**Kick-off: six-axis arc welding robot**

Our customers weld steel frames and brackets by hand, in cells where clamps crowd the seam. They need a floor-standing, six-axis arc welding robot that carries its own wire feeder and torch. We plan 400 a year.

**Work**
- Reach 1.8 m, from the turning axis of the base to the wrist centre.
- Payload 6 kg at the tool face, centred up to 120 mm ahead of it and 50 mm off its axis.
- Axes 1 to 3 at 170°/s or more, axes 4 and 5 at 380°/s, axis 6 at 550°/s.
- The base turns at least 150° each way. The torch turns a full turn each way without winding up its cable.
- Repeatability ±0.1 mm.
- The last 250 mm of arm up to the wrist centre, and the wrist itself without its torch, pass between clamps 180 mm apart. No loose torch cable there.

**Welding**
- 350 A at 60% duty, 1.2 mm wire, shielding gas.
- The torch cable is a made-up wear part, 17 mm thick with a 20 mm plug. It must be changed without dismantling the arm.

**Interfaces**
- Tool face to ISO 9409-1-63-4-M6.
- Our existing cabinet: 200 V three-phase, six amplifiers, 4,950 W of rated motor power in all.
- Four M16 floor anchors, which can be retightened with the robot standing.

**Site**
- IP54, with spatter and grinding dust.
- It arrives assembled, by crane, at 270 kg or less with everything fitted.
- If one of axes 1 to 3 runs into its end stop at full speed, only small parts that a fitter can change on site may suffer.

**How we build**
We are a machine shop that builds in small series. Permanent tooling is possible only for small, simple pieces, and each assembly bay has one hoist and one bench press.

**Design reasoning**

**What 6 kg at 1.8 m asks of the joints**

The worst steady load is the arm stretched out level. I estimate 24 kg for the lower arm, 26.5 kg for elbow and feeder, 12 kg for the forearm and 3 kg for the wrist. With the payload 120 mm ahead of the tool face, the shoulder carries 88 + 195 + 155 + 50 + 113 = about 600 N m. The elbow carries about 165 N m. With the payload also 50 mm off axis, axes 4 and 5 each carry 58.9 N × 0.272 m plus 1.8 N m for the wrist, or 17.8 N m. Axis 4 also carries about 7 kg of belt case and motors some 70 mm beside its line. That 5 N m acts at right angles to most of the payload's moment, so axis 4 carries about 19 N m in all. Axis 6 carries 2.9 N m.

Each kilogram at the elbow adds 7.4 N m at the shoulder. So the pedestal and turret are iron, and the arm castings are aluminium A356.

**Where the length goes**

The shoulder stands 150 mm ahead of axis 1 and 420 mm above the base plate. The lower arm is 750 mm, and the forearm runs 870 mm along axis 4, whose line lies 240 mm above the elbow axis.

A forearm line through the elbow axis would be simpler, but the elbow's motor and reducer sit there, and the torch cable needs that line. Raised, it leaves a straight way from the feeder, whose wire outlet is at the same 240 mm. A feeder on the base would have to push wire round three more joints.

**Motors within 4,950 W**

The six motors are 1,500, 2,000, 750, 400, 150 and 150 W. Axes 1 to 3 have cycloidal reducers of 141, 101 and 126 to 1, with their own main bearings.

- Shoulder: 9.5 N m × 101 × 0.8 = 768 N m against 600. The reducer is rated 784 N m.
- Elbow: 235 N m against 165. The reducer is rated 245 N m.
- Axis 1 carries no weight, but turns about 90 kg m² at full stretch. Its 1,600 N m peak reaches 195°/s in 90 × 3.4 / 1,600 = 0.19 s.
- Axes 4, 5 and 6 are rated 27, 21 and 11 N m, through strain wave units.

The brakes hold too: 16 N m × 101 = 1,616 N m at the shoulder, and 2.5 × 126 = 315 N m at the elbow.

**A wrist with a hole through it**

A cable outside the arm would catch on clamps, so it runs through axis 4, out of the forearm's centre in a 36 mm guard hose, and through the wrist. The 20 mm plug sets the bores. The narrowest is 28 mm, which leaves 4 mm all round. The tube through axis 4 has 31 mm, but the plug shares it with two leads of 9 and 7 mm.

Wrist motors behind the elbow would need concentric shafts in that same centre. Instead both lie across the forearm, about 331 and 384 mm behind the wrist, and drive by belts along one side.

A fork would support the wrist on both sides. With one side, the arm is already 156.5 mm wide at the wrist, from the head's round side to the cover's raised panel, so a second arm and bearing would have 23.5 mm. I carry the wrist on one side, on the crossed roller bearing of the axis 5 unit.

The axis 6 drive passes through the axis 5 reducer on a 10 mm shaft. A short belt and a pair of spiral bevels take it on. The wheel is the larger gear, with 30 teeth to 18, so that the cable's liner fits through it. With the 30 to 1 unit that makes 50 to 1. A motor on the wrist would avoid the gears, but would add its weight and its leads beyond axis 5.

An endless rotary coupling in the torch holder keeps axis 6 from twisting the cable.

**Castings for 400 a year**

Pressure die casting needs permanent tools for large pieces, which we rule out. Pedestal, turret, lower arm, elbow, forearm tube, forearm and its cover are sand castings with 1.5° draft. Only seats, joint faces and holes are machined. Each link locates on a pilot and a diamond pin, which doesn't fight the pilot.

The forearm is an open belt case. Its screwed cover closes the section against twisting, and three 6 mm dowels carry the shear where it is largest. Sheet-metal pieces are laser-cut, and the base plate is flame-cut from 30 mm steel. The only piece we have moulded is a small ABS cover.

**Stops that fail in the right place**

On axis 1 two S355 pins meet, one through a polyurethane sleeve. The drive's peak gives 1,600 / 0.172 = 9.3 kN. At the 17 mm neck that is 9,300 × 16 / 482 = 309 MPa, under S355's yield of 345 MPa, so the pin holds. In a crash it bends before its socket breaks, and an M8 thread takes a puller. The elbow has a like pin with an 18 mm neck. The shoulder lands on a 50 mm polyurethane pad 2° past either end of its range. Axis 5 meets a buffer.

**Cables past a solid axis 1**

The axis 1 motor stands on its axis, so nothing can pass through the middle. The harness goes round the post as four 16 mm looms, in rolling bights of 78 mm radius. Two serve the large motors, and two go on up the arm in one sleeve. The welding cable and gas hose share a free loop round axis 2. Motor leads for axes 4 to 6 part at keyed plugs.

The feeder stands on a 4 mm phenolic plate and the torch on a 6 mm phenolic disc, both with insulating bushes, so that welding voltage stays off the arm.

**Building and servicing it**

The turret takes its reducers on the bench and is bolted to the pedestal from below, before the foot goes on its plate. Motors, lower arm, elbow and forearm follow. One hoist lifts each in turn, but whether pedestal and turret fit the bench press for their stop pins must be checked. The short wrist belt goes on in view, before the head covers it. Once the torch is on, its cable is pushed in from the feeder, and a set screw under the holder's hatch locks it. The price of this order is that changing the axis 1 reducer means lifting the robot off its plate.

**Check against the brief**

- Reach: met, at 150 + 750 + √(240² + 870²) = 1,802 mm. A forearm of 850 mm would reach only 1,783 mm and miss by 17 mm. The 20 mm more are in the forearm tube. Folded for parking, the gas nozzle still clears the axis 1 motor by over 45 mm.
- Payload: met on steady torque, with estimated link masses. Axis 5 is tightest, at 17.8 of 21 N m.
- Speed: met, at 195, 195, 205, 425, 425 and 629°/s. The elbow motor is nearest its limit, at 4,305 of 4,500 rpm.
- Turning: met, ±170° at the base and ±400° at the torch.
- Repeatability: to be tested.
- 180 mm gap: met on width, 158.5 mm from the hose guide to the cover's panel. The cable there runs in its guard hose, whose swing between guide and wrist is to be tested.
- Welding current: met on ratings. 350 A at 60% is 271 A effective, and the contact bands take 300 A. Heating inside the hose is to be tested. Feeder and contact tip take 1.2 mm wire.
- Cable change: to be tested. The plug clears the 28 mm bores, but has to slip past the two leads in axis 4's tube.
- Tool face and motor power: met, with four M6 on a 63 mm circle, and six 200 V motors of exactly 4,950 W.
- Anchors: met. They stand on two wings, 188 mm from the plate's centre line, outside the 300 mm foot.
- IP54: to be tested. It relies on liquid gasket under the covers and a foam plug in the cable tube, neither in the model yet. Dust and spatter belong in the test.
- Mass: 237 kg estimated against 270 kg, to be weighed.
- Crane: a lug on the turret and a swivel point on the lower arm share the load. How level it hangs is to be tested, and the lug alone must not be used. So lug and swivel point are the fixed ends of one two-leg sling, which is fitted before dispatch and taken off whole once the robot stands. The sling isn't drawn.
- Crash: to be tested. Axis 1 brings 90 × 3.4² / 2 = 520 J, and what pins and pads absorb must be worked out first. The elbow is the weak spot, because the mouth of its aluminium socket may come close to yield. The socket must be gauged when a pin is changed. If it does yield, it needs a steel bush, as the housing can't be changed on site.

Two more points stay open. Folded for parking, the hose bends to about 56 mm radius, only 1.6 times its diameter, so welding must stay well short of that fold. The hose maker must confirm that radius, or the pose must change. Axes 4 and 6 have no hard stop, so the controller alone limits them. Overrun on axis 4 would twist the wrist leads, so it needs a stop, which isn't in the model yet.

design.py (build123d, millimetres) builds the pieces and their assembly, and ends with product, the parts list, where each made piece names the folder of its shop programs. Its other words: bodies: what moves as one, the first standing still; joins: how the copies of a body hold; joints: a tree, each at 0 in the pose drawn; couples: gears, screws, belts and cables; cables: drawn only; order: each copy with the way it comes from, and how far; show: about six seconds of the product at work; stands: false if it is held, hung or bolted down; mounted: what a wall, door or bench holds; yearly: how many are made in a year; spec: the ratings, loads, sizes and flows of such a product; drives: what moves each axis; tools: tool points with their payload; unit: two parts of one bought reducer or screw; tolerances: datums, sizes and fits that matter, by piece. Part 1 of 6:

FILE: design.py
"""Six-axis arc welding robot, 1.8 m reach and 6 kg payload, with the torch cable led through a hollow wrist."""

import functools
import math
from bisect import bisect
from itertools import accumulate

from build123d import *


# Links
SHOULDER_Z, SHOULDER_X = 420, 150  # axis 2 above the foot and ahead of axis 1
ARM_LENGTH = 750  # axis 2 to axis 3
ELBOW_RISE = 240  # axis 3 to the line of axis 4
FORE_AHEAD, FOREARM_LENGTH = 20, 850  # along axis 4: from axis 3 to the forearm's own zero, and from there to the wrist centre
LEAN, DROOP, ROLL, BEND, TWIST = 62, 11, 0, 127, 0  # the parked pose
DRAFT, LEAD_IN = 1.5, 0.5
EDGE_BREAK = 0.4  # cut edges that a hand meets are chamfered so far on the mill, and small pieces are tumbled
CLEAR = {3: 3.4, 4: 4.5, 5: 5.5, 6: 6.6, 8: 9, 10: 11, 16: 18}  # holes for screws
SINK = {3: 6.2, 4: 8, 5: 9.5, 10: 18}  # counterbores
PITCH = {3: 0.5, 4: 0.7, 5: 0.8, 6: 1, 8: 1.25, 10: 1.5, 12: 1.5, 16: 2}
HEAD = {3: (5.5, 2.5), 4: (7, 3), 5: (8.5, 4), 6: (10, 5), 8: (13, 6), 10: (16, 8), 16: (24, 14)}  # ISO 4762: head, key
BUTTON_HEAD = {3: (5.7, 1.65, 2), 4: (7.6, 2.2, 2.5), 5: (9.5, 2.75, 3), 6: (10.5, 3.3, 4)}  # ISO 7380: head, height, key
GAUGE_D, GAUGE_DEPTH = 4, 6  # a pair of holes across each joint takes the mastering gauge in the parked pose


def ring(circle, count, start=0):
    return [(circle / 2 * math.cos(math.radians(start + k * 360 / count)), circle / 2 * math.sin(math.radians(start + k * 360 / count))) for k in range(count)]


def grid(width, height, u=0, v=0):
    return [(u + i * width / 2, v + j * height / 2) for i, j in ((-1, -1), (1, -1), (1, 1), (-1, 1))]


class Sizes:
    """The named sizes of a unit that comes in several sizes."""

    def __init__(self, **sizes):
        self.__dict__.update(sizes)


# Servo motors
MOTOR_130 = Sizes(frame=130, pilot=110, pilot_h=6, circle=145, screw=8, holes=4, flange=12, shaft=22, reach=55, key=8, tap=6, stator=108, brake=42, encoder=38, cap=104, rotor=66)
MOTOR_100 = Sizes(frame=100, pilot=95, pilot_h=3, circle=115, screw=8, holes=4, flange=12, shaft=19, reach=55, key=6, tap=6, stator=135, brake=30, encoder=32, cap=88, rotor=50)
MOTOR_80 = Sizes(frame=80, pilot=70, pilot_h=3, circle=90, screw=5, holes=4, flange=8, shaft=19, reach=35, key=6, tap=5, stator=98, brake=34, encoder=18, cap=68, rotor=40)
MOTOR_60 = Sizes(frame=60, pilot=50, pilot_h=3, circle=70, screw=5, holes=4, flange=7, shaft=14, reach=30, key=0, tap=0, stator=74, brake=30, encoder=18, cap=56, rotor=30)
MOTOR_40 = Sizes(frame=40, pilot=30, pilot_h=2.5, circle=46, screw=4, holes=2, flange=5, shaft=8, reach=25, key=0, tap=0, stator=70, brake=26, encoder=18, cap=38, rotor=20)

# Reducers: the flange seats on z = 0, the output looks up and the input down. A diamond pin clocks each link on its output
CYCLOID_80 = Sizes(body=160, back=18, flange_d=189, flange=24, bolts=ring(174, 12, 15), screw=8, out_d=140, out=54, out_bolts=ring(104, 12, 15), out_screw=10, out_tap=22,
                   motor=40, hub=40, pinion=26, tip=34, seal=62, o_ring=70, dowel=8, dowel_l=20, dowel_spot=(61, 0))
CYCLOID_25 = Sizes(body=111, back=14, flange_d=133, flange=18, bolts=ring(122, 12, 15), screw=6, out_d=94, out=46, out_bolts=ring(68, 9), out_screw=8, out_tap=18,
                   motor=34, hub=30, pinion=18, tip=20, seal=47, o_ring=44, dowel=6, dowel_l=16, dowel_spot=ring(78, 1, 20)[0])
WAVE_32 = Sizes(body=115, back=32.5, flange_d=147, flange=11, bolts=ring(132, 12, 15), screw=5, out_d=97, out=25, out_bolts=ring(72, 12, 15), out_screw=5, out_tap=9,
                shaft=44, bore=36, input_d=54, input=39.5, input_bolts=ring(45, 6), pilot=52, dowel=6, dowel_l=16, dowel_spot=(43, 0))
WAVE_25 = Sizes(body=76, back=16, flange_d=90, flange=6, bolts=ring(83, 6), screw=3, out_d=68, out=18, out_bolts=ring(60, 8, 22.5), out_screw=3, out_tap=8,
                shaft=45.5, bore=41, input_d=45.5, input=26, input_bolts=[], pilot=50, dowel=3, dowel_l=8, dowel_spot=ring(60, 1, 135)[0])
WAVE_17 = Sizes(body=62, back=12, flange_d=80, flange=6, bolts=ring(71, 8, 22.5), screw=3, out_d=52, out=18, out_bolts=ring(42, 8, 22.5), out_screw=3, out_tap=8,
                shaft=24, bore=19, input_d=24, input=23, input_bolts=[], pilot=30, dowel=3, dowel_l=8, dowel_spot=(21, 0))
SEAL_WIDTH, PILOT_DEPTH, HUB_WALL, SEAL_RING_H = 7, 4, 16, 16.5
PILOT_PLAY = 0.07  # off the large pilots of reducers and motors
DOWEL_GRIP, DIAMOND_PLAY = 0.02, 0.03  # off the hole that keeps a dowel, and off the head of a diamond pin
J1_OUTLET, J2_OUTLET, J3_OUTLET = (0, -72), (0, -73), (0, -45)  # M8 outlets for old grease
MOTOR_THREAD = 8  # so far the screws of the three large motors go in
GEAR_SEALS, GEAR_SEAL_T = {5: (5.7, 9), 6: (6.7, 10)}, 1  # a bonded seal under each input gear's screw keeps grease out of the keyway and the motor
CASE_RING_Z, CASE_RING_DEPTH = -7.65, 1.6  # the O-ring on the pilot of a reducer that is open to a grease room
FLANGE_RING = Sizes(bore=52, cord=1, groove=1.4, depth=0.75)  # the O-ring between the axis 6 output and the tool flange
J1_RATIO, J2_RATIO, J3_RATIO, J4_RATIO, J5_RATIO, J6_RATIO = 141, 101, 126, 50, 80, 30

# Base plate and pedestal
PLATE_SIZE, PLATE_T = 330, 30
PLATE_WINGS, PLATE_ANCHORS = (250, 430), grid(190, 376)  # the M16 floor anchors stand clear of the foot
FOOT_SIZE, FOOT_T, FOOT_SEAT, FOOT_SPOT_FACE = 300, 28, 26, 32
ANCHORS = grid(260, 260)
FOOT_PINS, FOOT_PIN_D, FOOT_PIN_SINK = [(-138, 95), (95, -138), (-95, -138), (95, 138)], 8, (17, 7)  # they hold the pieces on the mill, and the first two take dowels
DRUM_R, DRUM_H, DRUM_WALL, DRUM_FLOOR = 148, 198, 14, 14
POST_R, POST_WALL = 80, 12  # carries the axis 1 output
BOX_PLAN = [(90, -95, 0), (158, -95, 8), (178, -140, 12), (400, -140, 0), (400, 140, 0), (178, 140, 12), (158, 95, 8), (90, 95, 0)]
BOX_H, BOX_WALL, BOX_REAR, BOX_SLANT = 158, 10, 362, 18
LID = Plane((246, 0, BOX_H + 2))
LID_SIZE, LID_OPENING, LID_SCREWS, SHEET_T = (108, 220), (76, 186), grid(92, 204), 2
PANEL = Plane((BOX_REAR, 0, 0), x_dir=(0, 1, 0), z_dir=(math.cos(math.radians(BOX_SLANT)), 0, math.sin(math.radians(BOX_SLANT)))).shift_origin((BOX_REAR - 80 * math.tan(math.radians(BOX_SLANT)), 0, 80))
PANEL_SIZE, PANEL_OPENING, PANEL_SCREWS, PANEL_T = (260, 150), (224, 114), grid(244, 134) + [(0, 67), (0, -67)], 4
SOCKET_SPOTS, SOCKET_SIZE, SOCKET_OPENING, SOCKET_SCREWS = [(35, 28), (35, -28)], (140, 44), (112, 35), grid(130, 32)  # 24 B bulkhead housings
GLAND_SPOT, GLAND_D = (-80, 22), 40
CURRENT_SPOT, CURRENT_D, GAS_SPOT, GAS_D = (-88, -32), 24, (-51, -32), 14  # inlets for welding current and gas
EARTH_SPOT, EARTH_Z = (250, -25), 22
DECK_SEAL = (266, 286, 2.6)  # a felt ring between drum and deck
# Hard stop of axis 1: pins in deep sockets, met through a polyurethane sleeve. Their soft necks are the weak link: they hold the drive's peak, and bend in a crash before a socket breaks
STOP_R, STOP_Z, PIN_D, PIN_GRIP, PIN_OUT, PIN_SOCKET, PIN_BOSS, SLEEVE_BORE, SLEEVE_D = 172, 166, 22, 0.05, 30, 30, 44, 16.5, 34
PIN_NECK_D, PIN_STEP, PIN_FILLET = 17, (-3, 1), 4
GREASE_X, GREASE_Z, GREASE_WAY = 222, 76, 8  # the axis 1 grease line runs to the box, between the two bights of the harness
# The harness crosses axis 1 as four looms, which are clipped to a rib in the box and clamped again in the deck
LOOM_D, LOOM_RIB, LOOM_RIB_X, LOOM_RIB_Z, LOOM_SCREWS = 16, (20, 164), 218, 22, (-71, -31, 31, 71)
# Two lie in a bight on either side of the post, which rolls 85 degrees each way: its lanes, where it starts, its radius and its lowest level. No loom is bent under 3 diameters
LOOM_LANES, BIGHT_TURN, BIGHT_R, BIGHT_Z = (104, 121), 122, 78, 23
CELL_D, CELL_L, CELL_SPOT, CLAMP_W, CLAMP_T, CLAMP_SCREWS = 26, 50, -45, 30, 1.5, 76  # encoder backup cells
CELL_PAD, CELL_PAD_FITTED = 4, 2.8  # foam under the clamp
BOARD_SIZE, BOARD_SPOT, BOARD_SCREWS, BOARD_T, SPACER_H = (60, 50), 48, grid(52, 42), 1.6, 8  # battery board
BOARD_PLUGS = (10, 17)  # its sockets, from the middle

# Turret
DECK_R, DECK_Z, DECK_TOP, BOSS_R = 146, 200, 236, 102
J1_SEAT = Plane((0, 0, 222), x_dir=(1, 0, 0), z_dir=(0, 0, -1))
J2_SEAT = Plane((-SHOULDER_X, 45, SHOULDER_Z), x_dir=(1, 0, 0), z_dir=(0, 1, 0))
SHOULDER_R, SHOULDER_NOSE_R, SHOULDER_NEAR, SHOULDER_FAR, COLUMN_FAR = 107, 97, 7, 65, 62
COLUMN = [(-236, 384, 0), (-130, 204, 0), (-64, 204, 0), (-64, 400, 0)]
STRUT_FROM, STRUT_TO, STRUT_T = (-226, 22), (-62, -124), 24
STRUT = [(0, 358, 6), (0, 322, 6), (44, 215, 12), (222, 215, 0), (222, 248, 6)]  # along the strut, and up
STRUT_WINDOW = [(52, 304, 6), (62, 244, 10), (132, 244, 6)]
SHOULDER_HOLES, GAUGE_PAD, GAUGE_PAD_H = [(22, -76)], (24, 44), 6  # an M6 beside the grease outlet, and the pad on top of the shoulder
# A split entry frame clamps the looms over a slot in the deck; under it the deck is cut back for their bends
ENTRY_R, ENTRY_TURN, ENTRY_Z, ENTRY_SIZE, ENTRY_PITCH, ENTRY_SCREWS = 112, 12, 230, (114, 27, 14), 21, ring(100, 2)
ENTRY_SLOT, ENTRY_ROOM, ENTRY_ROOM_Z = (32, 11), (43, 12), 221  # half length and radius
J1_FACE_D, J1_LOBE_D = 126, 18  # the seat of the axis 1 motor, and a lobe round each of its threads
# The arm lands square on two pads in compression, at 92 degrees back and 157 forward: x and z of each seat, and where it looks
J2_STOPS, BUFFER_D, BUFFER_H, BUFFER_STUD, BUFFER_SEAT = [(33, 276, 84), (-164, 235, 143.5)], 50, 25, 20, 56
LUG_Y, LUG_T, LUG_PAD_TOP, LUG_EYE, LUG_SCREWS = -150, 12, 248, (58, 368), [(-10, 224), (50, 224)]
LUG = [(-42, 202, 4), (78, 202, 4), (76, 330, 30), (98, 392, 26), (40, 408, 26), (-42, 245, 20)]
BRACKET_SPOT, BRACKET_PAD, BRACKET_W, BRACKET_T, BRACKET_H, BRACKET_L = (108, -58), 240, 36, 6, 78, 215
BRACKET_BEND = 10
CONDUIT_D, HARNESS_D, CURRENT_CABLE_D = 34, 22, 16
# Welding cable and harness are clipped side by side on an ear of the deck, clear of the arm on its back stop. The welding cable is clipped beside the motor too,
# and last on a sloping horn, from which a loop of 560 goes round axis 2 to the arm. In every pose it bends on 3.5 diameters or more, and stays above the stop pin and the box
EAR_TURN, EAR_CLIP_R, DECK_EAR_R, BOSS_CLIP, BOSS_CLIP_Z, BOSS_CLIP_TURN = 55, (132, 173), 11, (85, 0), 264, 65
HORN, HORN_SLOPE, HORN_D, HORN_L, HORN_CLIP_TURN = (-16, 133, 256), 45, 22, 42, 15

# Lower arm: along it, front and back edge, inner and outer face, fullness, parting
ARM_PARTING, ARM_WALL, ARM_INNER, ARM_OUTER = 104, 9, 67, 142
ARM_ROWS = [(x, -front, back, inner, outer, (4, 6), ARM_PARTING) for x, front, back, inner, outer in [
    (10, 95, 100, 70, 121), (80, 68, 105, 70, 123), (150, 40, 110, 69, 129), (230, 24, 115, 68, 136), (320, 17, 118, 68, 140),
    (420, 17, 117, 68, 141), (520, 25, 113, 68, 141), (620, 41, 104, 68, 140), (700, 60, 88, 68, 139), (745, 68, 71, 68, 138)]]
ARM_SIDE = Plane((0, 0, 0), x_dir=(1, 0, 0), z_dir=(0, 1, 0))
ARM_HOLES, ARM_HOLE_D = [(305, -48), (455, -48), (590, -33)], 50
ARM_FITTINGS = [(182, -45), (202, -34)]  # two bright M6 screws on pads of the inner face; the second holds the clip of the gas hose
# The line from the lug's eye to this second lifting point passes over the centre of gravity of the parked robot
LIFT_SPOT, LIFT_PAD, LIFT_WALL, LIFT_M = (276, -8), 38, 26, 16
ARM_WINDOWS, ARM_WINDOW = [(230, -46), (525, -43)], (90, 46)  # the harness goes in and out here
ARM_CLIP_PADS, ARM_CLIP_ROWS = [(150, 134), (600, ARM_OUTER)], (-40, -66)  # harness and welding cable are clipped at both ends
ARM_CLIP_TURNS = (-20, 0)  # the welding cable's lower clip looks along its loop
J3_Y = 50
ARM_HUBS = [Sizes(seat=Plane((0, J2_SEAT.origin.Y, 0), x_dir=(1, 0, 0), z_dir=(0, 1, 0)), unit=CYCLOID_80, r=108, crown=78, cup=195, recess=132),
            Sizes(seat=Plane((ARM_LENGTH, J3_Y, 0), x_dir=(1, 0, 0), z_dir=(0, 1, 0)), unit=CYCLOID_25, r=81, crown=66, cup=138, recess=90)]
PLUG_M, WASHERS = 12, {5: (5.3, 10, 1), 6: (6.4, 12, 1.6), 8: (8.4, 16, 1.6), 10: (10.5, 20, 2)}  # ISO 7089

# Elbow housing, about axis 3; the forearm points to -x
ELBOW = [(-191, 172, 8), (-204, 92, 25), (-60, -77, 30), (200, -77, 18), (200, 83, 8), (100, 83, 15), (56, 172, 8)]
ELBOW_HALF, ELBOW_WALL = 62, 7
J3_SEAT = Plane((0, J3_Y, 0), x_dir=(1, 0, 0), z_dir=(0, 1, 0))
J4_SEAT = Plane((-200, 0, ELBOW_RISE), x_dir=(0, 0, -1), z_dir=(-1, 0, 0))
BARREL_R, HEAD_L, HEAD_PAD = 79, 61, 65
SADDLE, SADDLE_HALF = [(-190, 160, 6), (-139, 160, 6), (-139, 196, 6), (-190, 196, 6)], 59  # joins the barrel to the housing
MOTOR_WELL = 100
POD_ENDS, POD_R, POD_INNER, POD_FACE, POD_COVER_H, POD_WALL = [(-66, 203), (-28, 112)], 42, -49, -82, 18, 3
POD_SCREWS, POD_BOSS, POD_OPENING = [(-75.5, 226), (-18.5, 89)], 12, 17
TOP = Plane((-40, 4, 175))
TOP_SIZE, TOP_OPENING, TOP_SCREWS = (177, 98), (130, 76), grid(120, 86, 15)
REAR = Plane((202, 0, 3), x_dir=(0, 1, 0), z_dir=(1, 0, 0))
REAR_SIZE, REAR_OPENING, REAR_SCREWS = (104, 120), (72, 92), grid(88, 104)
FEEDER_PAD = Plane((150, 0, 86))
FEEDER_PAD_SCREWS, FEEDER_SCREWS, FEEDER_Z, FEEDER_X, FEEDER_BRACKET_W = grid(28, 70, -6), grid(30, 40, 15), 152, 62, 100
# The feeder is at welding voltage: a plate and four shoulder bushes part it from its bracket
FEEDER_PLATE, FEEDER_PLATE_T, FEEDER_BUSH = (78, 110, 13), 4, Sizes(bore=6.2, shank=10, length=8, flange_d=16, flange=3)
J3_STOP = (-108, 64, 57)  # met within about a degree past either end of the range, and solid before the barrel reaches the arm
# Its pin stands in a column that ties both walls, and its neck is the weak link: it holds the drive's peak, and bends in a crash
ELBOW_PIN_D, ELBOW_SOCKET, STOP_WEB = 18, 45, 12
STOP_HEAD_D, STOP_HEAD_L = 28, 12  # the pin's head carries a thin sleeve, which leaves most of the overtravel to the neck
ELBOW_HARNESS, HARNESS_HOLE, J3_LEADS, TOP_LEAD, LEAD_HOLE = (-160, 100), 32, (92, -40), (44, 10), 24
TOP_GLAND, REAR_GLAND = Sizes(thread=25, length=8, flats=29, height=27, nut=3.5), Sizes(thread=16, length=6, flats=18, height=21, nut=2.8)
WRIST_LEADS = [(9, -4.6), (7, 5.4)]  # power and encoders: diameter, and place in the top gland
GAS_HOSE_D = 12  # it is clipped at the last fitting hole of the near wall, so that it unwinds as the forearm rises
ELBOW_PLUGS = [(u, 38) for u in (-18, 4, 26)]  # axis 4 and the wrist harness part on the inside of the rear cover
FITTING_HOLES = [(-120, 135), (-95, 10), (160, 0)]  # M6 in both walls for the user's fittings, closed by set screws
J4_COVER_T, J4_COVER_END, J4_COVER_SCREWS = 6, 34.5, [(-58, 28), (-58, -26), (-10, -58), (26, -52), (26, 41)]
J4_PAD_FAR = 70  # the far corner of the belt cover and its pad stays clear of the lower arm at the upper stop
# The axis 4 motor hangs on a slotted plate whose screws stand above the housing, so that its belt is set in view
J4_PLATE_TOP, J4_SHOULDER, J4_FACE_END, J4_PLATE_SCREWS, J4_SLIDE, J4_WINDOW, J4_SLOT, J4_FOAM = 38, 56, 57.5, [(47, -41), (47, 41)], 2.5, 76, 68, 5
J4_PLATE_HALF, J4_PLATE_NECK, ROOF_OPENING = 48.5, 33, 70
# Foam closes the roof round the plate wherever it is set: a block under each shoulder, and a pad under the top cover's nose. The block, 18 long when free, is drawn squeezed
PLATE_SEAL, TOP_SEAL, FOAM_BITE = (14, 15, 8), (17, 94, 4.5), 1
TUBE_D, TUBE_BORE, TUBE_L, TUBE_SCREWS = 34, 31, 115, ring(46, 3)

# Belts: round teeth of 5 and 3 mm pitch
HTD5 = Sizes(pitch=5, width=9, back=1.17, land=0.57, tooth=[(0.58, 1.94), (1.07, 1.61), (1.44, 0.97), (1.6, 0)], groove=3.4, depth=2.2)
HTD3 = Sizes(pitch=3, width=6, back=0.8, land=0.38, tooth=[(0.35, 1.15), (0.65, 0.94), (0.88, 0.55), (0.95, 0)], groove=2.1, depth=1.3)
MOTOR_TEETH, J4_TEETH, J5_MOTOR_TEETH, WRIST_TEETH = 24, 40, 22, 36
J4_SPAN, J5_SPAN, J6_SPAN, WRIST_SPAN = 99.18, 337.5, 390, 75  # belts of 360, 790, 900 and 261, the last with its roller
MOTOR_PLATE_T, PULLEY_HUB, PULLEY_FACE, FLAT_DEPTH = 5, 7, 10, 0.5
BELT_RISE = MOTOR_PLATE_T + 1 + PULLEY_HUB + 1 + PULLEY_FACE / 2  # from a motor's flange to the middle of its belt
HUBLESS_RISE = BELT_RISE - PULLEY_HUB
ROLLER_SPOT, ROLLER_D, ROLLER_THROW = (15.9, 30), 16, 2  # an eccentric roller tightens the wrist belt

# Forearm tube and forearm, about axis 4
TUBE_END, RING_R, RING_L, RING_FLANGE, RING_PILOT, RING_BOLTS = 235, 76, 31, 12, 104, ring(134, 8, 22.5)
SPIGOT_R = (RING_PILOT - 0.09) / 2
RING_DOWEL, RING_DOWEL_D, RING_DOWEL_L = (67, 0), 6, 16
TUBE_GUIDE, TUBE_GUIDE_L = TUBE_D + 0.2, 10  # centres the far end of the cable tube
NECK_R, NECK_WALL, TUBE_WEB, TUBE_HOLE, TUBE_SCREW_SEAT = 58, 8, 12, 50, 86
TUBE_RIB, TUBE_RIB_Z, TUBE_RIB_H = (32, 116), 152, 4  # a flat rib along the top of the neck
RING_X = J4_SEAT.origin.X - TUBE_END + FORE_AHEAD
BEAM_INNER, BEAM_FACE, BEAM_WALL, WRIST_R = 51, 94, 6, 46
BEAM = [(RING_X - 2, -50, 8), (RING_X - 2, 98, 8), (-555, 98, 120), (-630, 77, 300), (-740, 59, 400), (-FOREARM_LENGTH - WRIST_R, 41, 45),
        (-FOREARM_LENGTH - WRIST_R, -55, 45), (-760, -30, 200), (-650, -31, 400), (-470, -50, 100)]
WELL_Z, WELL_NEAR, WELL_EDGE = 66, -49, 5
WELL_PLAN = [(RING_X, 100, 0), (RING_X, WELL_NEAR, 0), (-561, WELL_NEAR, 6), (-573, 12, 20), (-680, 56, 0), (-680, 100, 0)]
KEEL_PLAN = [(RING_X, 100, 0), (RING_X, 12, 0), (-520, 26, 20), (-680, 56, 0), (-680, 100, 0)]
J5_SEAT = Plane((-FOREARM_LENGTH, 66, 0), x_dir=(1, 0, 0), z_dir=(0, -1, 0))
J5_MOTOR_Y, J6_MOTOR_Y = 72, 78
MOTOR_PLATE, MOTOR_PLATE_SCREWS = (50, 70), [(-15, -33), (15, -33), (0, -43)]
WRIST_PLUGS, WRIST_CLIP = [(-518, -26), (-478, -26)], (-461, -26)  # the wrist leads are clipped, and part, on the floor of the belt case
COVER_H, COVER_WALL, COVER_SEAT, COVER_BOSS = 15, 4, 10, 13
COVER_PANEL_ENDS, COVER_PANEL_R, COVER_PANEL_H = [(-615, 28), (-848, 1)], 24, 2.5  # a long raised panel stiffens the cover
COVER_SCREWS = [(-760, 49), (-690, -22), (-815, -31), (-427, 87), (-427, -39), (-562, 88), (-554, -32), (-830, 40), (-887, -6)]  # each boss 3.5 or more from the belts
# The cover closes the forearm's section. At the peak of J4 the first three bosses pass 900 N each, by dowels; the others 730 at most, which an M5 grips
COVER_DOWELS, COVER_DOWEL_D, COVER_DOWEL_L, COVER_DOWEL_GRIP = [(-772, 48), (-702, -22), (-803, -29)], 6, 24, 10
HOSE_D, HOSE_HOLE, TORCH_CABLE_D = 36, 36, 17
# Each end of the hose is clamped behind the barb of a plastic spigot, whose bore passes the torch cable with its plug
LINER_D, LINER_BORE, LINER_MOUTH_R, SPIGOT_L, SPIGOT_BARB, BARB_L = 32, 28, 1.4, 14, 33.6, 3.5
SPIGOT_FLANGE_R, SPIGOT_FLANGE_T, SPIGOT_EAR_R, SPIGOT_SPAN, RING_WALL = 21, 4, 6, 56, 8
CLAMP_BAND, CLAMP_BITE = (8, 0.7), 0.2
J5_STOP, J5_BUFFER_D, J5_BUFFER_H, J5_BUSH_H, J5_BOSS_H = (73.5 - FOREARM_LENGTH, 0), 20, 24, 16, 23  # the wrist meets it 1 degree past either end of the range
GUIDE_X, GUIDE_Y, GUIDE_T, GUIDE_SIZE, GUIDE_Z, GUIDE_SCREWS = -700, 49, 10, (96, 112), 28, [(9, -8), (20, -19)]
BLOCK_L, BLOCK_W, BLOCK_Z, BLOCK_SCREWS = 28, 28, (-48, 4), [(-21, -3), (-21, -16)]

# Wrist, about its centre; z runs to the tool
EAR_R, EAR_INNER, WRIST_SPLIT, WRIST_OUTER = 45, 23, 41, 48
HEAD_TOP, HEAD_END = 50, 119
J6_SEAT = Plane.XY.offset(HEAD_END)
HEAD_SEAM_Z, HEAD_SEAM, WRIST_CAP_D, WRIST_CAP_H = 100, (1.2, 0.8), 30, 2
HEAD_SCREW_TURNS, HEAD_SCREW_Z = (-122, -58), 88  # two bright screws on the round side, for the user's fittings
CHAMBER_R, CHAMBER_FLOOR, WHEEL_ROOM_D, WHEEL_FLOOR = 24, 59, 56, 89.5
BELT_FLOOR, BELT_POCKET, ROLLER_FLOOR, ROLLER_POCKET, ROLLER_HOLE = 30, 41, 28.5, 25, 14
LINER_SEAT, LINER_GROOVE_Z, O_RING_SQUEEZE, O_RING_GROOVE = LINER_D + 0.1, 53, 0.5, 2.7
GREASE_OUTLET = (5, 96)  # the screw in the flank of the head; grease goes in on the line of the cross shaft
EAR_SCREWS, PLATE_SCREWS, WRIST_DOWELS = [(-28, -20), (28, -20), (-35, 38), (35, 38)], [(-28, 98), (28, 98)], [(0, -33), (28, 66)]
# The wheel is the larger of the two bevels, so that the liner passes through it and in front of the pinion
MITRE_M, PINION_TEETH, WHEEL_TEETH, MITRE_FACE, MITRE_SPIRAL, MITRE_SHIM, PINION_SEAT, WHEEL_HUB = 1.5, 18, 30, 5, 30, 0.3, 19.2, 54
SHAFT_D, DOWEL_SEAT, BEARING_688, BEARING_698, RACEWAY = 8, 3.98, (8, 16, 5), (8, 19, 6), 0.25
# No bearing is tight on more than one ring. Each wrist shaft is located by one bearing, which is glued in; the other slides in the wrist plate against a wave washer
TIGHT_JOURNAL, SLIP_JOURNAL, SLIDING_SEAT, GLUE_PLAY = 8.004, 7.99, 16.01, 0.02  # k5, g6, H7, and room for retaining compound
WAVE_WASHER = Sizes(outside=15.6, bore=12.8, sheet=0.2, fitted=0.9, waves=3)
FLANGE_D, FLANGE_T, FLANGE_PILOT, FLANGE_BOLTS, FLANGE_PIN, FLANGE_PIN_TURN = 80, 10, 40, ring(63, 4), 31.5, 45  # ISO 9409-1-63-4-M6
FLANGE_SINK, OUTPUT_SINK, RELIEF_D, FLANGE_PILOT_DEPTH, FLANGE_SEAL, J6_GAUGE_TURN = 4, 3.5, 13, 6, (42, 4), -45
FLANGE_Z = HEAD_END + WAVE_25.out + FLANGE_T

# Torch
SENSOR_D, SENSOR_H, SENSOR_SKIRT, SENSOR_BORE = 92, 22, 17, LINER_BORE
SENSOR_OUTLETS, SENSOR_OUTLET_L = [(-6, 10), (6, 10)], 16  # two thin leads loop from here into the back of the holder
HOLDER_LEAD_Z, HOLDER_LEAD_D, HOLDER_BACK_SCREWS = 44, 6.5, [(-15, 30), (15, 30)]
HOLDER_W, HOLDER_L, HOLDER_BOLTS, HOLDER_GRIP, HOLDER_CHAMFER, HOLDER_BORE = 72, 112, grid(52, 52), 42, 3, 28
# A disc, shoulder bushes and ceramic dowels insulate the torch from the robot
DISC_T, DISC_DOWEL_HOLE, HOLDER_DOWELS, HOLDER_SINK, HOLDER_BUSH = 6, 4.2, ring(42, 2, 90), 12, Sizes(bore=5.2, shank=7, length=10, flange_d=11.5, flange=2)
HATCH, HATCH_Z, HATCH_T = (40, 78), 42, 3
STEM_D, STEM_L, STEM_SPIGOT, COLLAR_D, COLLAR_L = 34, 76, 24, 28, 30
STEM_NOSE, KEY_W, KEY_L, STEM_PIN_Z = 10, 4, 6, -5  # a pin clocks the stem in the holder, and a key the neck in the stem
NECK_D, NECK_STRAIGHT, NECK_BEND, NECK_BEND_R, NECK_END = 18, 128, 22, 70, 92
JACKET_BORE, CONDUCTOR_D, CONDUCTOR_BORE, SWIVEL_L, ROTOR_D, ROTOR_L = 16, 13, 6, 48, 21, 26
# Neck and torch cable plug into like sockets of the swivel: an O-ring keeps the gas in, and a louvred spring band carries the current
CONDUCTOR_PLUG, CONTACT_RING_Z, CONTACT_BAND_Z, CONTACT_BAND = 22, 7, 11.5, Sizes(bore=12.6, outside=14.4, length=9.6, sheet=0.2, louvres=16)
CABLE_PLUG_D, CABLE_PLUG_L, PLUG_GROOVE_Z, PLUG_GROOVE_D = 20, 24, 3.5, 12
NOZZLE_D, NOZZLE_L = 27, 88
TIP_THREAD, NOZZLE_THREAD, FINE_PITCH = 10, 24, 1  # M10 x 1 for the tip holder, M24 x 1 for nozzle and union nut

# Where the links stand
BASE = Pos(0, 0, PLATE_T)
ARM = BASE * Pos(-SHOULDER_X, 0, SHOULDER_Z) * Rot(0, LEAN - 90, 0)
UPPER = Pos((ARM * Pos(ARM_LENGTH, 0, 0)).position) * Rot(0, -DROOP, 0)
FORE = UPPER * Pos(-FORE_AHEAD, 0, ELBOW_RISE) * Rot(ROLL, 0, 0)
WRIST = FORE * Pos(-FOREARM_LENGTH, 0, 0) * Rot(0, -90 - BEND, 0)
TOOL = WRIST * Pos(0, 0, FLANGE_Z) * Rot(0, 0, TWIST)


# Features

def side(y):
    """The plane at y as seen from the side: x to the right, z up."""
    return Plane.XZ.offset(-y)


def outline(corners):
    """A face through corners (u, v, radius)."""
    edges, ends = [], []
    for (a, b, c) in zip(corners[-1:] + corners[:-1], corners, corners[1:] + corners[:1]):
        p, radius = Vector(*b[:2]), b[2]
        back, on = (Vector(*a[:2]) - p).normalized(), (Vector(*c[:2]) - p).normalized()
        half = math.radians(back.get_angle(on)) / 2
        ends.append((p + back * radius / math.tan(half), p + on * radius / math.tan(half), p + (back + on).normalized() * (radius / math.sin(half) - radius)))
    for (start, end, middle), following in zip(ends, ends[1:] + ends[:1]):
        if (start - end).length > 1e-6:
            edges.append(Edge.make_three_point_arc(start, middle, end))
        if (following[0] - end).length > 1e-6:
            edges.append(Edge.make_line(end, following[0]))
    return Face(Wire(edges))


def inset(corners, by):
    """The corners of the outline that lies so far inside."""
    turn = math.copysign(1, sum(a[0] * b[1] - b[0] * a[1] for a, b in zip(corners, corners[1:] + corners[:1])))
    moved = []
    for a, b, c in zip(corners[-1:] + corners[:-1], corners, corners[1:] + corners[:1]):
        one, two = (Vector(*b[:2]) - Vector(*a[:2])).normalized(), (Vector(*c[:2]) - Vector(*b[:2])).normalized()
        inward = Vector(-one.Y - two.Y, one.X + two.X) * (turn / (1 + one.dot(two)))
        convex = math.copysign(1, one.cross(two).Z * turn)
        moved.append((b[0] + inward.X * by, b[1] + inward.Y * by, b[2] and max(b[2] - convex * by, 2)))
    return moved


def box(width, height, radius, u=0, v=0):
    return [(*corner, radius) for corner in grid(width, height, u, v)]


def oblong(a, b, radius):
    """The corners of a slot from centre a to centre b."""
    along = (Vector(*b) - Vector(*a)).normalized() * radius
    across = Vector(-along.Y, along.X)
    return [(p.X, p.Y, radius) for p in (Vector(*a) - along - across, Vector(*b) + along - across, Vector(*b) + along + across, Vector(*a) - along + across)]


def prism(plane, corners, z0, z1):
    return Solid.extrude(plane.offset(z0) * outline(corners), plane.z_dir * (z1 - z0))


def hollow(plane, corners, z0, z1, edge):
    """A cored room: a prism with all its edges rounded."""
    solid = prism(plane, [(u, v, max(r, edge + 1)) for u, v, r in corners], z0, z1)
    return solid.fillet(edge, [e for e in solid.edges() if min(abs(plane.to_local_coords(e.center()).Z - z) for z in (z0, z1)) < 0.01])


def drafted(plane, corners, z0, z1, edge=0):
    """A prism that narrows from the parting at z0 to z1, where its edge is rounded."""
    far = inset(corners, abs(z1 - z0) * math.tan(math.radians(DRAFT)))
    solid = Solid.make_loft([(plane.offset(z) * outline(c)).outer_wire() for z, c in ((z0, corners), (z1, far))], ruled=True)
    return solid.fillet(edge, [e for e in solid.edges() if abs(plane.to_local_coords(e.center()).Z - z1) < 0.01]) if edge else solid


def rod(plane, diameter, z0, z1, spot=(0, 0)):
    return Solid.make_cylinder(diameter / 2, abs(z1 - z0), Plane(plane.from_local_coords((*spot, min(z0, z1))), x_dir=plane.x_dir, z_dir=plane.z_dir))


def turned(profile, plane=Plane.XY):
    """The solid of a profile (r, z) or (r, z, corner radius) about the plane's normal."""
    face = Plane.XZ * outline([(*p, 0)[:3] for p in profile])
    return plane * Solid.revolve(face, 360, Axis.Z)


def boss(plane, diameter, z0, z1, spot=(0, 0)):
    """A round pad with draft, from its root at z0."""
    top = diameter / 2
    return turned([(0, z0), (top + abs(z1 - z0) * math.tan(math.radians(2 * DRAFT)), z0), (top, z1), (0, z1)], plane.shift_origin(plane.from_local_coords(spot)))


def cut(*solids):
    add(list(solids), mode=Mode.SUBTRACT)


def holes(plane, diameter, z0, z1, spots=((0, 0),)):
    cut(*[rod(plane, diameter, z0, z1, spot) for spot in spots])


def seat(plane, diameter, mouth, floor, spot=(0, 0)):
    """A bore that fits, with a lead-in at its mouth."""
    r, way = diameter / 2, math.copysign(LEAD_IN, floor - mouth)
    cut(turned([(0, mouth), (r + LEAD_IN, mouth), (r, mouth + way), (r, floor), (0, floor)], plane.shift_origin(plane.from_local_coords(spot))))


def tapped(plane, size, mouth, engaged, spots):
    """Blind threads for screws that go so far in (negative: down), with room for the tap's lead."""
    holes(plane, size, mouth, mouth + engaged + math.copysign(math.ceil(3.5 * PITCH[size]), engaged), spots)


def radial(plane, radius, angle, z):
    """The plane that looks outward at a radius, an angle and a level about another's normal."""
    return Plane(plane.location * Rot(0, 0, angle) * Pos(radius, 0, z) * Rot(0, 90, 0))


def gauge_holes(*planes):
    cut(*[rod(plane, GAUGE_D, 3, -GAUGE_DEPTH) for plane in planes])


def dowel_depth(unit):
    return unit.dowel_l / 2 + 1


def pin_socket(plane, depth=PIN_SOCKET):
    holes(plane, PIN_D, 0, -depth - 1)


def motor_bolts(motor):
    return ring(motor.circle, motor.holes, 45)


def cycloid_housing(plane, unit, rim):
    """The seat of a cycloidal reducer, in a wall whose face stands at rim."""
    holes(plane, unit.flange_d + 4, 0, rim)
    seat(plane, unit.body, 0, -unit.back - 2)
    tapped(plane, unit.screw, 0, -2 * unit.screw, unit.bolts)


def input_way(plane, unit, motor):
    """Seats for a cycloidal reducer's input seal and its motor."""
    seat(plane, unit.seal, -unit.back - 2, -unit.back - 2 - SEAL_WIDTH)
    holes(plane, unit.hub + 10, -unit.motor, -unit.back)
    seat(plane, motor.pilot, -unit.motor, -unit.motor + motor.pilot_h + 1)


def motor_threads(plane, unit, motor):
    """Blind, so that no grease leaves along the screws."""
    tapped(plane, motor.screw, -unit.motor, MOTOR_THREAD, motor_bolts(motor))


def cycloid_hub(plane, unit):
    """Pilot, dowel hole, screw holes and grease port for a cycloidal reducer's output."""
    seat(plane, unit.out_d, unit.out - PILOT_DEPTH, unit.out)
    holes(plane, unit.dowel, unit.out, unit.out + dowel_depth(unit), [unit.dowel_spot])
    holes(plane, CLEAR[unit.out_screw], unit.out, unit.out + HUB_WALL, unit.out_bolts)
    holes(plane, PLUG_M, unit.out, unit.out + HUB_WALL)


# Sculpted bodies

def section(x, y0, y1, z0, z1, n, mid, slope, side):
    """The outline across X at x: y0 to y1 wide at height mid, z0 to z1 high. n: 2 an ellipse, 3 full, 6 nearly square; (above, below) if they differ. Both halves lean in from mid by slope, the draft."""
    y, half, edges = (y0 + y1) / 2, (y1 - y0) / 2, []
    for high, power in zip((z1 - mid, z0 - mid), n if isinstance(n, tuple) else (n, n)):
        if abs(high) < 1e-6:
            edges.append(Edge.make_line((x, y1, mid), (x, y0, mid)))
            continue
        lean = min(slope * abs(high), 0.6 * half)
        turns = [k * math.pi / 400 for k in range(401)]
        rise = [abs(math.sin(t)) ** (2 / power) if 0 < k < 400 else 0 for k, t in enumerate(turns)]
        fine = [Vector(x, y + (half - lean * r) * math.copysign(abs(math.cos(t)) ** (2 / power), math.cos(t)), mid + high * r) for t, r in zip(turns, rise)]
        run = [0, *accumulate((b - a).length for a, b in zip(fine, fine[1:]))]
        spots = [(bisect(run, s := run[-1] * k / 12) - 1, s) for k in range(1, 12)]
        points = [fine[0], *(fine[i] + (fine[i + 1] - fine[i]) * ((s - run[i]) / (run[i + 1] - run[i])) for i, s in spots), fine[-1]]
        ways = [Vector(0, -lean, way * high).normalized() * (run[-1] / 12) for way in (1, -1)]
        edges.append(Edge.make_spline(points, ways, parameters=list(range(13)), scale=False))
    return Wire([edges[side < 0], Edge.make_line((x, y0, mid), (x, y1, mid))] if side else edges)


def rounded(s, depth, how):
    """Rows that close the end s over depth: a "dome", a barrel about "y" or "z" (which narrows at its tip, for draft), or "flat" with an edge of that radius."""
    x, y0, y1, z0, z1, n, mid = s
    y, out = (y0 + y1) / 2, []
    for f in (0.12, 0.2, 0.3, 0.4, 0.5, 0.6, 0.7, 0.8, 0.87, 0.93, 0.97, 0.99, 1):
        fy, fz = {"dome": (f, f), "y": (1, f), "z": (f, 1 - (1 - f) ** 4 * 1.3), "flat": (1, 1)}[how]
        edge = abs(depth) * (1 - f) * (how == "flat")
        out.append((x + depth * (1 - math.sqrt(1 - f * f)), y + (y0 - y) * fy + edge, y + (y1 - y) * fy - edge, mid + (z0 - mid) * fz + edge, mid + (z1 - mid) * fz - edge, n, mid))
    return out


def even(rows):
    """Rows at even steps, on curves that pass through the given ones and never overshoot them: a loft through uneven sections bulges."""
    flat = [(*r[:5], *(r[5] if isinstance(r[5], tuple) else (r[5], r[5])), r[6]) for r in rows]
    steps = [math.hypot(b[0] - a[0], max(abs(v - u) for u, v in zip(a[1:5], b[1:5]))) for a, b in zip(flat, flat[1:])]
    rates = [[(v - u) / h for u, v in zip(a, b)] for a, b, h in zip(flat, flat[1:], steps)]
    slopes = [rates[0], *([2 * p * q / (p + q) if p * q > 0 else 0 for p, q in zip(a, b)] for a, b in zip(rates, rates[1:])), rates[-1]]
    out, count = [], min(max(round(sum(steps) / 15), 20), 40)
    for i in range(count):
        s, k = i * sum(steps) / (count - 1), 0
        while k < len(steps) - 1 and s > steps[k]:
            s, k = s - steps[k], k + 1
        t, h = s / steps[k], steps[k]
        r = [(1 + 2 * t) * (1 - t) ** 2 * a + t * (1 - t) ** 2 * h * p + t * t * (3 - 2 * t) * b + t * t * (t - 1) * h * q for a, b, p, q in zip(flat[k], flat[k + 1], slopes[k], slopes[k + 1])]
        out.append((*r[:5], (r[5], r[6]), r[7]))
    return out


def laid(rows, wall, start, end, past):
    rows = [(*r[:5], r[5] if len(r) > 5 else 2.5, r[6] if len(r) > 6 else (r[3] + r[4]) / 2) for r in rows]
    if wall:
        slope = lambda k, i: (rows[min(k + 1, len(rows) - 1)][i] - rows[max(k - 1, 0)][i]) / (rows[min(k + 1, len(rows) - 1)][0] - rows[max(k - 1, 0)][0])
        rows = [(r[0], *(r[i] + wall * math.hypot(1, slope(k, i)) * (1 if i % 2 else -1) for i in range(1, 5)), *r[5:]) for k, r in enumerate(rows)]
    for way, how in ((1, start), (-1, end)):
        first, rest = (rows[0], rows[1:]) if way > 0 else (rows[-1], rows[-2::-1])
        first = (first[0] + way * (wall if how else -past * bool(wall)), *first[1:])
        rows = ((rounded(first, way * max(how[0] - wall, 1), how[1]) if how else [first]) + rest)[::way]
    return even(rows)


def body(rows, wall=0.0, start=None, end=None, side=0, past=1.0, draft=1.5, at=Plane.XY):
    """A smooth solid along X through rows (x, y0, y1, z0, z1, n, mid); n and mid may be left off; mid = z0 (a flat bottom) is for solid bodies with square or dome ends only.
    start, end: (depth, "dome", "y", "z" or "flat") closes that end inside the first or last x, round or with an edge radius, and the next row lies further in than depth; None cuts it square and leaves it open.
    With wall: the room inside, which runs past an open end. side: 1 or -1 gives only what lies above or below mid; a room then reaches 1 past it, so that a half shell is the one less the other. at: where X, Y and Z lie."""
    rows = [(*r[:6], r[6] - side * bool(wall)) for r in laid(rows, wall, start, end, past)]
    near = [(rows[max(k - 1, 0)], rows[min(k + 1, len(rows) - 1)]) for k in range(len(rows))]
    steep = [min(math.hypot(1, max(abs(b[1] - a[1]), abs(b[2] - a[2])) / (b[0] - a[0])), 4) for a, b in near]
    return Solid.make_loft([at * section(*r, math.tan(math.radians(draft)) * s, side) for r, s in zip(rows, steep)])


# Base

PLATE_PLAN = [(way * x / 2, way * y / 2, 10) for way in (1, -1)
              for x, y in [(PLATE_SIZE, PLATE_SIZE), (PLATE_WINGS[0], PLATE_SIZE), PLATE_WINGS, (-PLATE_WINGS[0], PLATE_WINGS[1]), (-PLATE_WINGS[0], PLATE_SIZE), (-PLATE_SIZE, PLATE_SIZE)]]


def make_base_plate():
    with BuildPart() as plate:
        add(prism(Plane.XY, PLATE_PLAN, -PLATE_T, 0))
        holes(Plane.XY, 16, -PLATE_T, 0, ANCHORS)
        holes(Plane.XY, FOOT_PIN_D - DOWEL_GRIP, -PLATE_T, 0, FOOT_PINS[:2])
        holes(Plane.XY, CLEAR[16], -PLATE_T, 0, PLATE_ANCHORS)
    return plate.part


POST_TOP = J1_SEAT.origin.Z - CYCLOID_80.out + PILOT_DEPTH
POST_CEILING = POST_TOP - PILOT_DEPTH - HUB_WALL - 2
J1_PIN, PEDESTAL_GAUGE = Plane((STOP_R, 0, STOP_Z)), radial(Plane.XY, DRUM_R - 4, 90, DRUM_H - 12)
GREASE_INLET, GREASE_POST = Plane((GREASE_X, BOX_PLAN[4][1] - 2, GREASE_Z), x_dir=(1, 0, 0), z_dir=(0, 1, 0)), radial(Plane.XY, POST_R, 0, GREASE_Z)
LOOM_SPOTS = [(LOOM_RIB_X, y) for y in LOOM_SCREWS]


@functools.cache
def pedestal_skin():
    """Foot, drum and connector box as they are cast, before the cores."""
    taper = math.tan(math.radians(DRAFT))
    with BuildPart() as skin:
        add(drafted(Plane.XY, BOX_PLAN, 0, BOX_H, edge=0))
        fillet([e for e in skin.edges().group_by(Axis.Z)[-1] if 100 < e.center().X < 390], 8)
        cut(prism(PANEL, box(400, 400, 0), 0, 200))
        add(drafted(Plane.XY, box(FOOT_SIZE, FOOT_SIZE, 22), 0, FOOT_T, edge=3))
        add(turned([(0, FOOT_T - 6), (DRUM_R - 1, FOOT_T - 6), (DRUM_R - 1 - (DRUM_H - FOOT_T) * taper * 0.7, DRUM_H), (0, DRUM_H)]))
        add(drafted(LID, box(LID_SIZE[0] + 2, LID_SIZE[1] + 2, 9), -6, 0))
        add(drafted(Plane.XY, box(50, PIN_BOSS + 8, 12, STOP_R - 6), BOX_H - 6, STOP_Z))
    return skin.part


@functools.cache
def pedestal_room():
    """The ring in which the looms roll, and the connector box"""
    inner = DRUM_R - DRUM_WALL - 3
    with BuildPart() as room:
        add(hollow(Plane.XY, box(240, 2 * (140 - BOX_WALL - 4), 12, 312), DRUM_FLOOR, BOX_H - BOX_WALL - 6, 6))
        cut(prism(PANEL, box(400, 400, 0), -16, 200))
        add(turned([(POST_R, DRUM_FLOOR, 8), (inner, DRUM_FLOOR, 8), (inner, DRUM_H + 30), (0, DRUM_H + 30), (0, POST_TOP + 3), (POST_R, POST_TOP + 3)]))
        add(prism(Plane.YZ, box(150, 104, 14, 0, 71), 90, 205))
        add(prism(LID, box(*LID_OPENING, 10), -30, 28))
        add(prism(PANEL, box(*PANEL_OPENING, 10), -25, 5))
        cut(boss(Plane.XY, 20, DRUM_FLOOR - 1, EARTH_Z, EARTH_SPOT), drafted(Plane.XY, box(*LOOM_RIB, 6, LOOM_RIB_X), DRUM_FLOOR - 1, LOOM_RIB_Z))
    return room.part


def pedestal_vault():
    """The hollow under the post, from which the output is bolted"""
    return turned([(0, -30), (POST_R - POST_WALL + 2, -30), (POST_R - POST_WALL - 2, POST_CEILING, 4), (0, POST_CEILING)])


def make_pedestal():
    unit, sink_r, sink_depth = CYCLOID_80, FOOT_PIN_SINK[0] / 2, FOOT_PIN_SINK[1]
    with BuildPart() as pedestal:
        add(pedestal_skin())
        cut(pedestal_room(), pedestal_vault())
        holes(Plane.XY, 2 * POST_R + 4, POST_TOP, DRUM_H)
        cycloid_hub(J1_SEAT, unit)
        holes(J1_SEAT, SINK[10], unit.out + HUB_WALL, unit.out + HUB_WALL + 3, unit.out_bolts)
        holes(J1_SEAT, FOOT_SPOT_FACE, unit.out + HUB_WALL, unit.out + HUB_WALL + 3)
        holes(Plane.XY, CLEAR[16], 0, FOOT_T, ANCHORS)
        holes(Plane.XY, FOOT_SPOT_FACE, FOOT_SEAT, FOOT_T + 1, ANCHORS)
        holes(Plane.XY, FOOT_PIN_D, 0, FOOT_T, FOOT_PINS)
        cut(*[Pos(*spot) * turned([(0, 0), (sink_r, 0), (sink_r, sink_depth), (0, sink_depth + sink_r / math.tan(math.radians(59)))]) for spot in FOOT_PINS])
        pin_socket(J1_PIN)
        gauge_holes(PEDESTAL_GAUGE)
        holes(GREASE_INLET, PLUG_M, 1, -DRUM_WALL - 4)
        holes(GREASE_POST, GREASE_WAY, 1, -POST_WALL - 2)
        tapped(Plane.XY, 6, EARTH_Z, -9, [EARTH_SPOT])
        tapped(Plane.XY, 6, LOOM_RIB_Z, -9, LOOM_SPOTS)
        tapped(LID, 5, 0, -10, LID_SCREWS)
        tapped(PANEL, 5, 0, -8, PANEL_SCREWS)
    return pedestal.part

def make_connector_panel():
    with BuildPart() as panel:
        add(prism(Plane.XY, box(*PANEL_SIZE, 8), 0, PANEL_T))
        holes(Plane.XY, CLEAR[5], 0, PANEL_T, PANEL_SCREWS)
        for diameter, spot in ((GLAND_D, GLAND_SPOT), (CURRENT_D, CURRENT_SPOT), (GAS_D, GAS_SPOT)):
            holes(Plane.XY, diameter + 0.5, 0, PANEL_T, [spot])
        for u, v in SOCKET_SPOTS:
            cut(prism(Plane.XY, box(*SOCKET_OPENING, 2, u, v), 0, PANEL_T))
            holes(Plane.XY, 4, 0, PANEL_T, [(u + a, v + b) for a, b in SOCKET_SCREWS])
    return panel.part


CLAMP_SPOTS = [(0, CELL_SPOT - CLAMP_SCREWS / 2), (0, CELL_SPOT + CLAMP_SCREWS / 2)]
BOARD_SPOTS = [(u, BOARD_SPOT + v) for u, v in BOARD_SCREWS]


def make_battery_lid():
    with BuildPart() as lid:
        add(prism(Plane.XY, box(*LID_SIZE, 8), 0, SHEET_T))
        holes(Plane.XY, CLEAR[5], 0, SHEET_T, LID_SCREWS)
        holes(Plane.XY, CLEAR[4], 0, SHEET_T, CLAMP_SPOTS)
        holes(Plane.XY, CLEAR[3], 0, SHEET_T, BOARD_SPOTS)
    return lid.part


def strip(line, width, thickness, radius):
    """A bent strip: the corners (x, z) of its middle line, and the inner radius of its bends."""
    def edge(way):
        points = []
        for k, p in enumerate(line):
            one = (Vector(*p) - Vector(*line[k - 1])).normalized() if k else None
            two = (Vector(*line[k + 1]) - Vector(*p)).normalized() if k < len(line) - 1 else one
            one = one or two
            moved = Vector(*p) + Vector(-one.Y - two.Y, one.X + two.X) * (way * thickness / 2 / (1 + one.dot(two)))
            bend = one.cross(two).Z * way
            points.append((moved.X, moved.Y, 0 if abs(bend) < 1e-6 else radius + thickness * (bend < 0)))
        return points
    return prism(Plane.XZ, edge(1) + edge(-1)[::-1], -width / 2, width / 2)


CLAMP_LINE = [(way * x, z) for way in (-1, 1) for x, z in [(CLAMP_SCREWS / 2 + 6, CLAMP_T / 2), (CELL_D + CLAMP_T / 2 + 0.5, CLAMP_T / 2), (CELL_D + CLAMP_T / 2 + 0.5, CELL_D + CELL_PAD_FITTED + CLAMP_T / 2)][::-way]]


def make_battery_clamp():
    with BuildPart() as clamp:
        add(strip(CLAMP_LINE, CLAMP_W, CLAMP_T, CLAMP_T))
        holes(Plane.XY, CLEAR[4], 0, CLAMP_T, ring(CLAMP_SCREWS, 2))
    return clamp.part


def make_battery_board():
    with BuildPart() as board:
        add(prism(Plane.XY, box(*BOARD_SIZE, 0), 0, BOARD_T))
        holes(Plane.XY, 3.2, 0, BOARD_T, BOARD_SCREWS)
    return board.part


PIN_R, PULLER = (PIN_D + PIN_GRIP) / 2, (8, 8)  # an M8 thread, so far in, to draw a bent pin


def pin_profile(socket, neck, head=()):
    top = head[-1][0] if head else neck / 2
    return [(0, -socket), (PIN_R - 1, -socket), (PIN_R, 1 - socket), (PIN_R, PIN_STEP[0]), (neck / 2, PIN_STEP[1], PIN_FILLET), *head, (top, PIN_OUT - 1), (top - 1, PIN_OUT), (0, PIN_OUT)]


PIN_PROFILE = pin_profile(PIN_SOCKET, PIN_NECK_D)


def make_stop_pin():
    with BuildPart() as pin:
        add(turned(PIN_PROFILE))
        tapped(Plane.XY, PULLER[0], PIN_OUT, -PULLER[1], [(0, 0)])
    return pin.part


# Turret

STRUT_PLANE = Plane((*STRUT_FROM, 0), x_dir=Vector(*STRUT_TO) - Vector(*STRUT_FROM), z_dir=(STRUT_TO[1] - STRUT_FROM[1], STRUT_FROM[0] - STRUT_TO[0], 0))
BRACKET_SCREWS = [(BRACKET_SPOT[0], BRACKET_SPOT[1] + v) for v in (-9, 9)]
BOSS_TOP = J1_SEAT.origin.Z + CYCLOID_80.motor
DOG_PIN, DOG_LUG = Plane((-STOP_R, 0, DECK_Z), x_dir=(1, 0, 0), z_dir=(0, 0, -1)), oblong((-STOP_R, 0), (-120, 0), PIN_BOSS / 2)
J2_SEATS = [Plane((x, ARM_PARTING, z), x_dir=(0, 1, 0), z_dir=(math.cos(math.radians(way)), 0, math.sin(math.radians(way)))) for x, z, way in J2_STOPS]
STOP_HORN = [*[(p.X, p.Z, 3) for p in (J2_SEATS[1].from_local_coords((0, way * BUFFER_SEAT / 2)) for way in (-1, 1))], (-160, DECK_Z + 3, 6), (-50, DECK_Z + 3, 0), (-50, DECK_TOP - 2, 0), (-85, DECK_TOP - 2, 0)]
TURRET_GAUGES = [radial(Plane.XY, DECK_R, 90, DECK_Z + 14), radial(J2_SEAT, SHOULDER_R + GAUGE_PAD_H, -90, 12)]
ENTRY = Plane(Rot(0, 0, ENTRY_TURN) * Pos(ENTRY_R, 0, ENTRY_Z) * Rot(0, 0, 90))
ENTRY_CUTS = [oblong((-half, 0), (half, 0), radius) for half, radius in (ENTRY_SLOT, ENTRY_ROOM)]
DECK_CLIP_SPOTS, HORN_SEAT = [ring(2 * r, 1, EAR_TURN)[0] for r in EAR_CLIP_R], Plane(Pos(HORN) * Rot(0, HORN_SLOPE, 0))
DECK_EAR = oblong(*DECK_CLIP_SPOTS, DECK_EAR_R)
LUG_PAD, J2_FACE = [(-40, -100, 0), (-40, LUG_Y, 0), (76, LUG_Y, 0), (76, -100, 0)], box(MOTOR_130.frame + 4, MOTOR_130.frame + 4, 10)
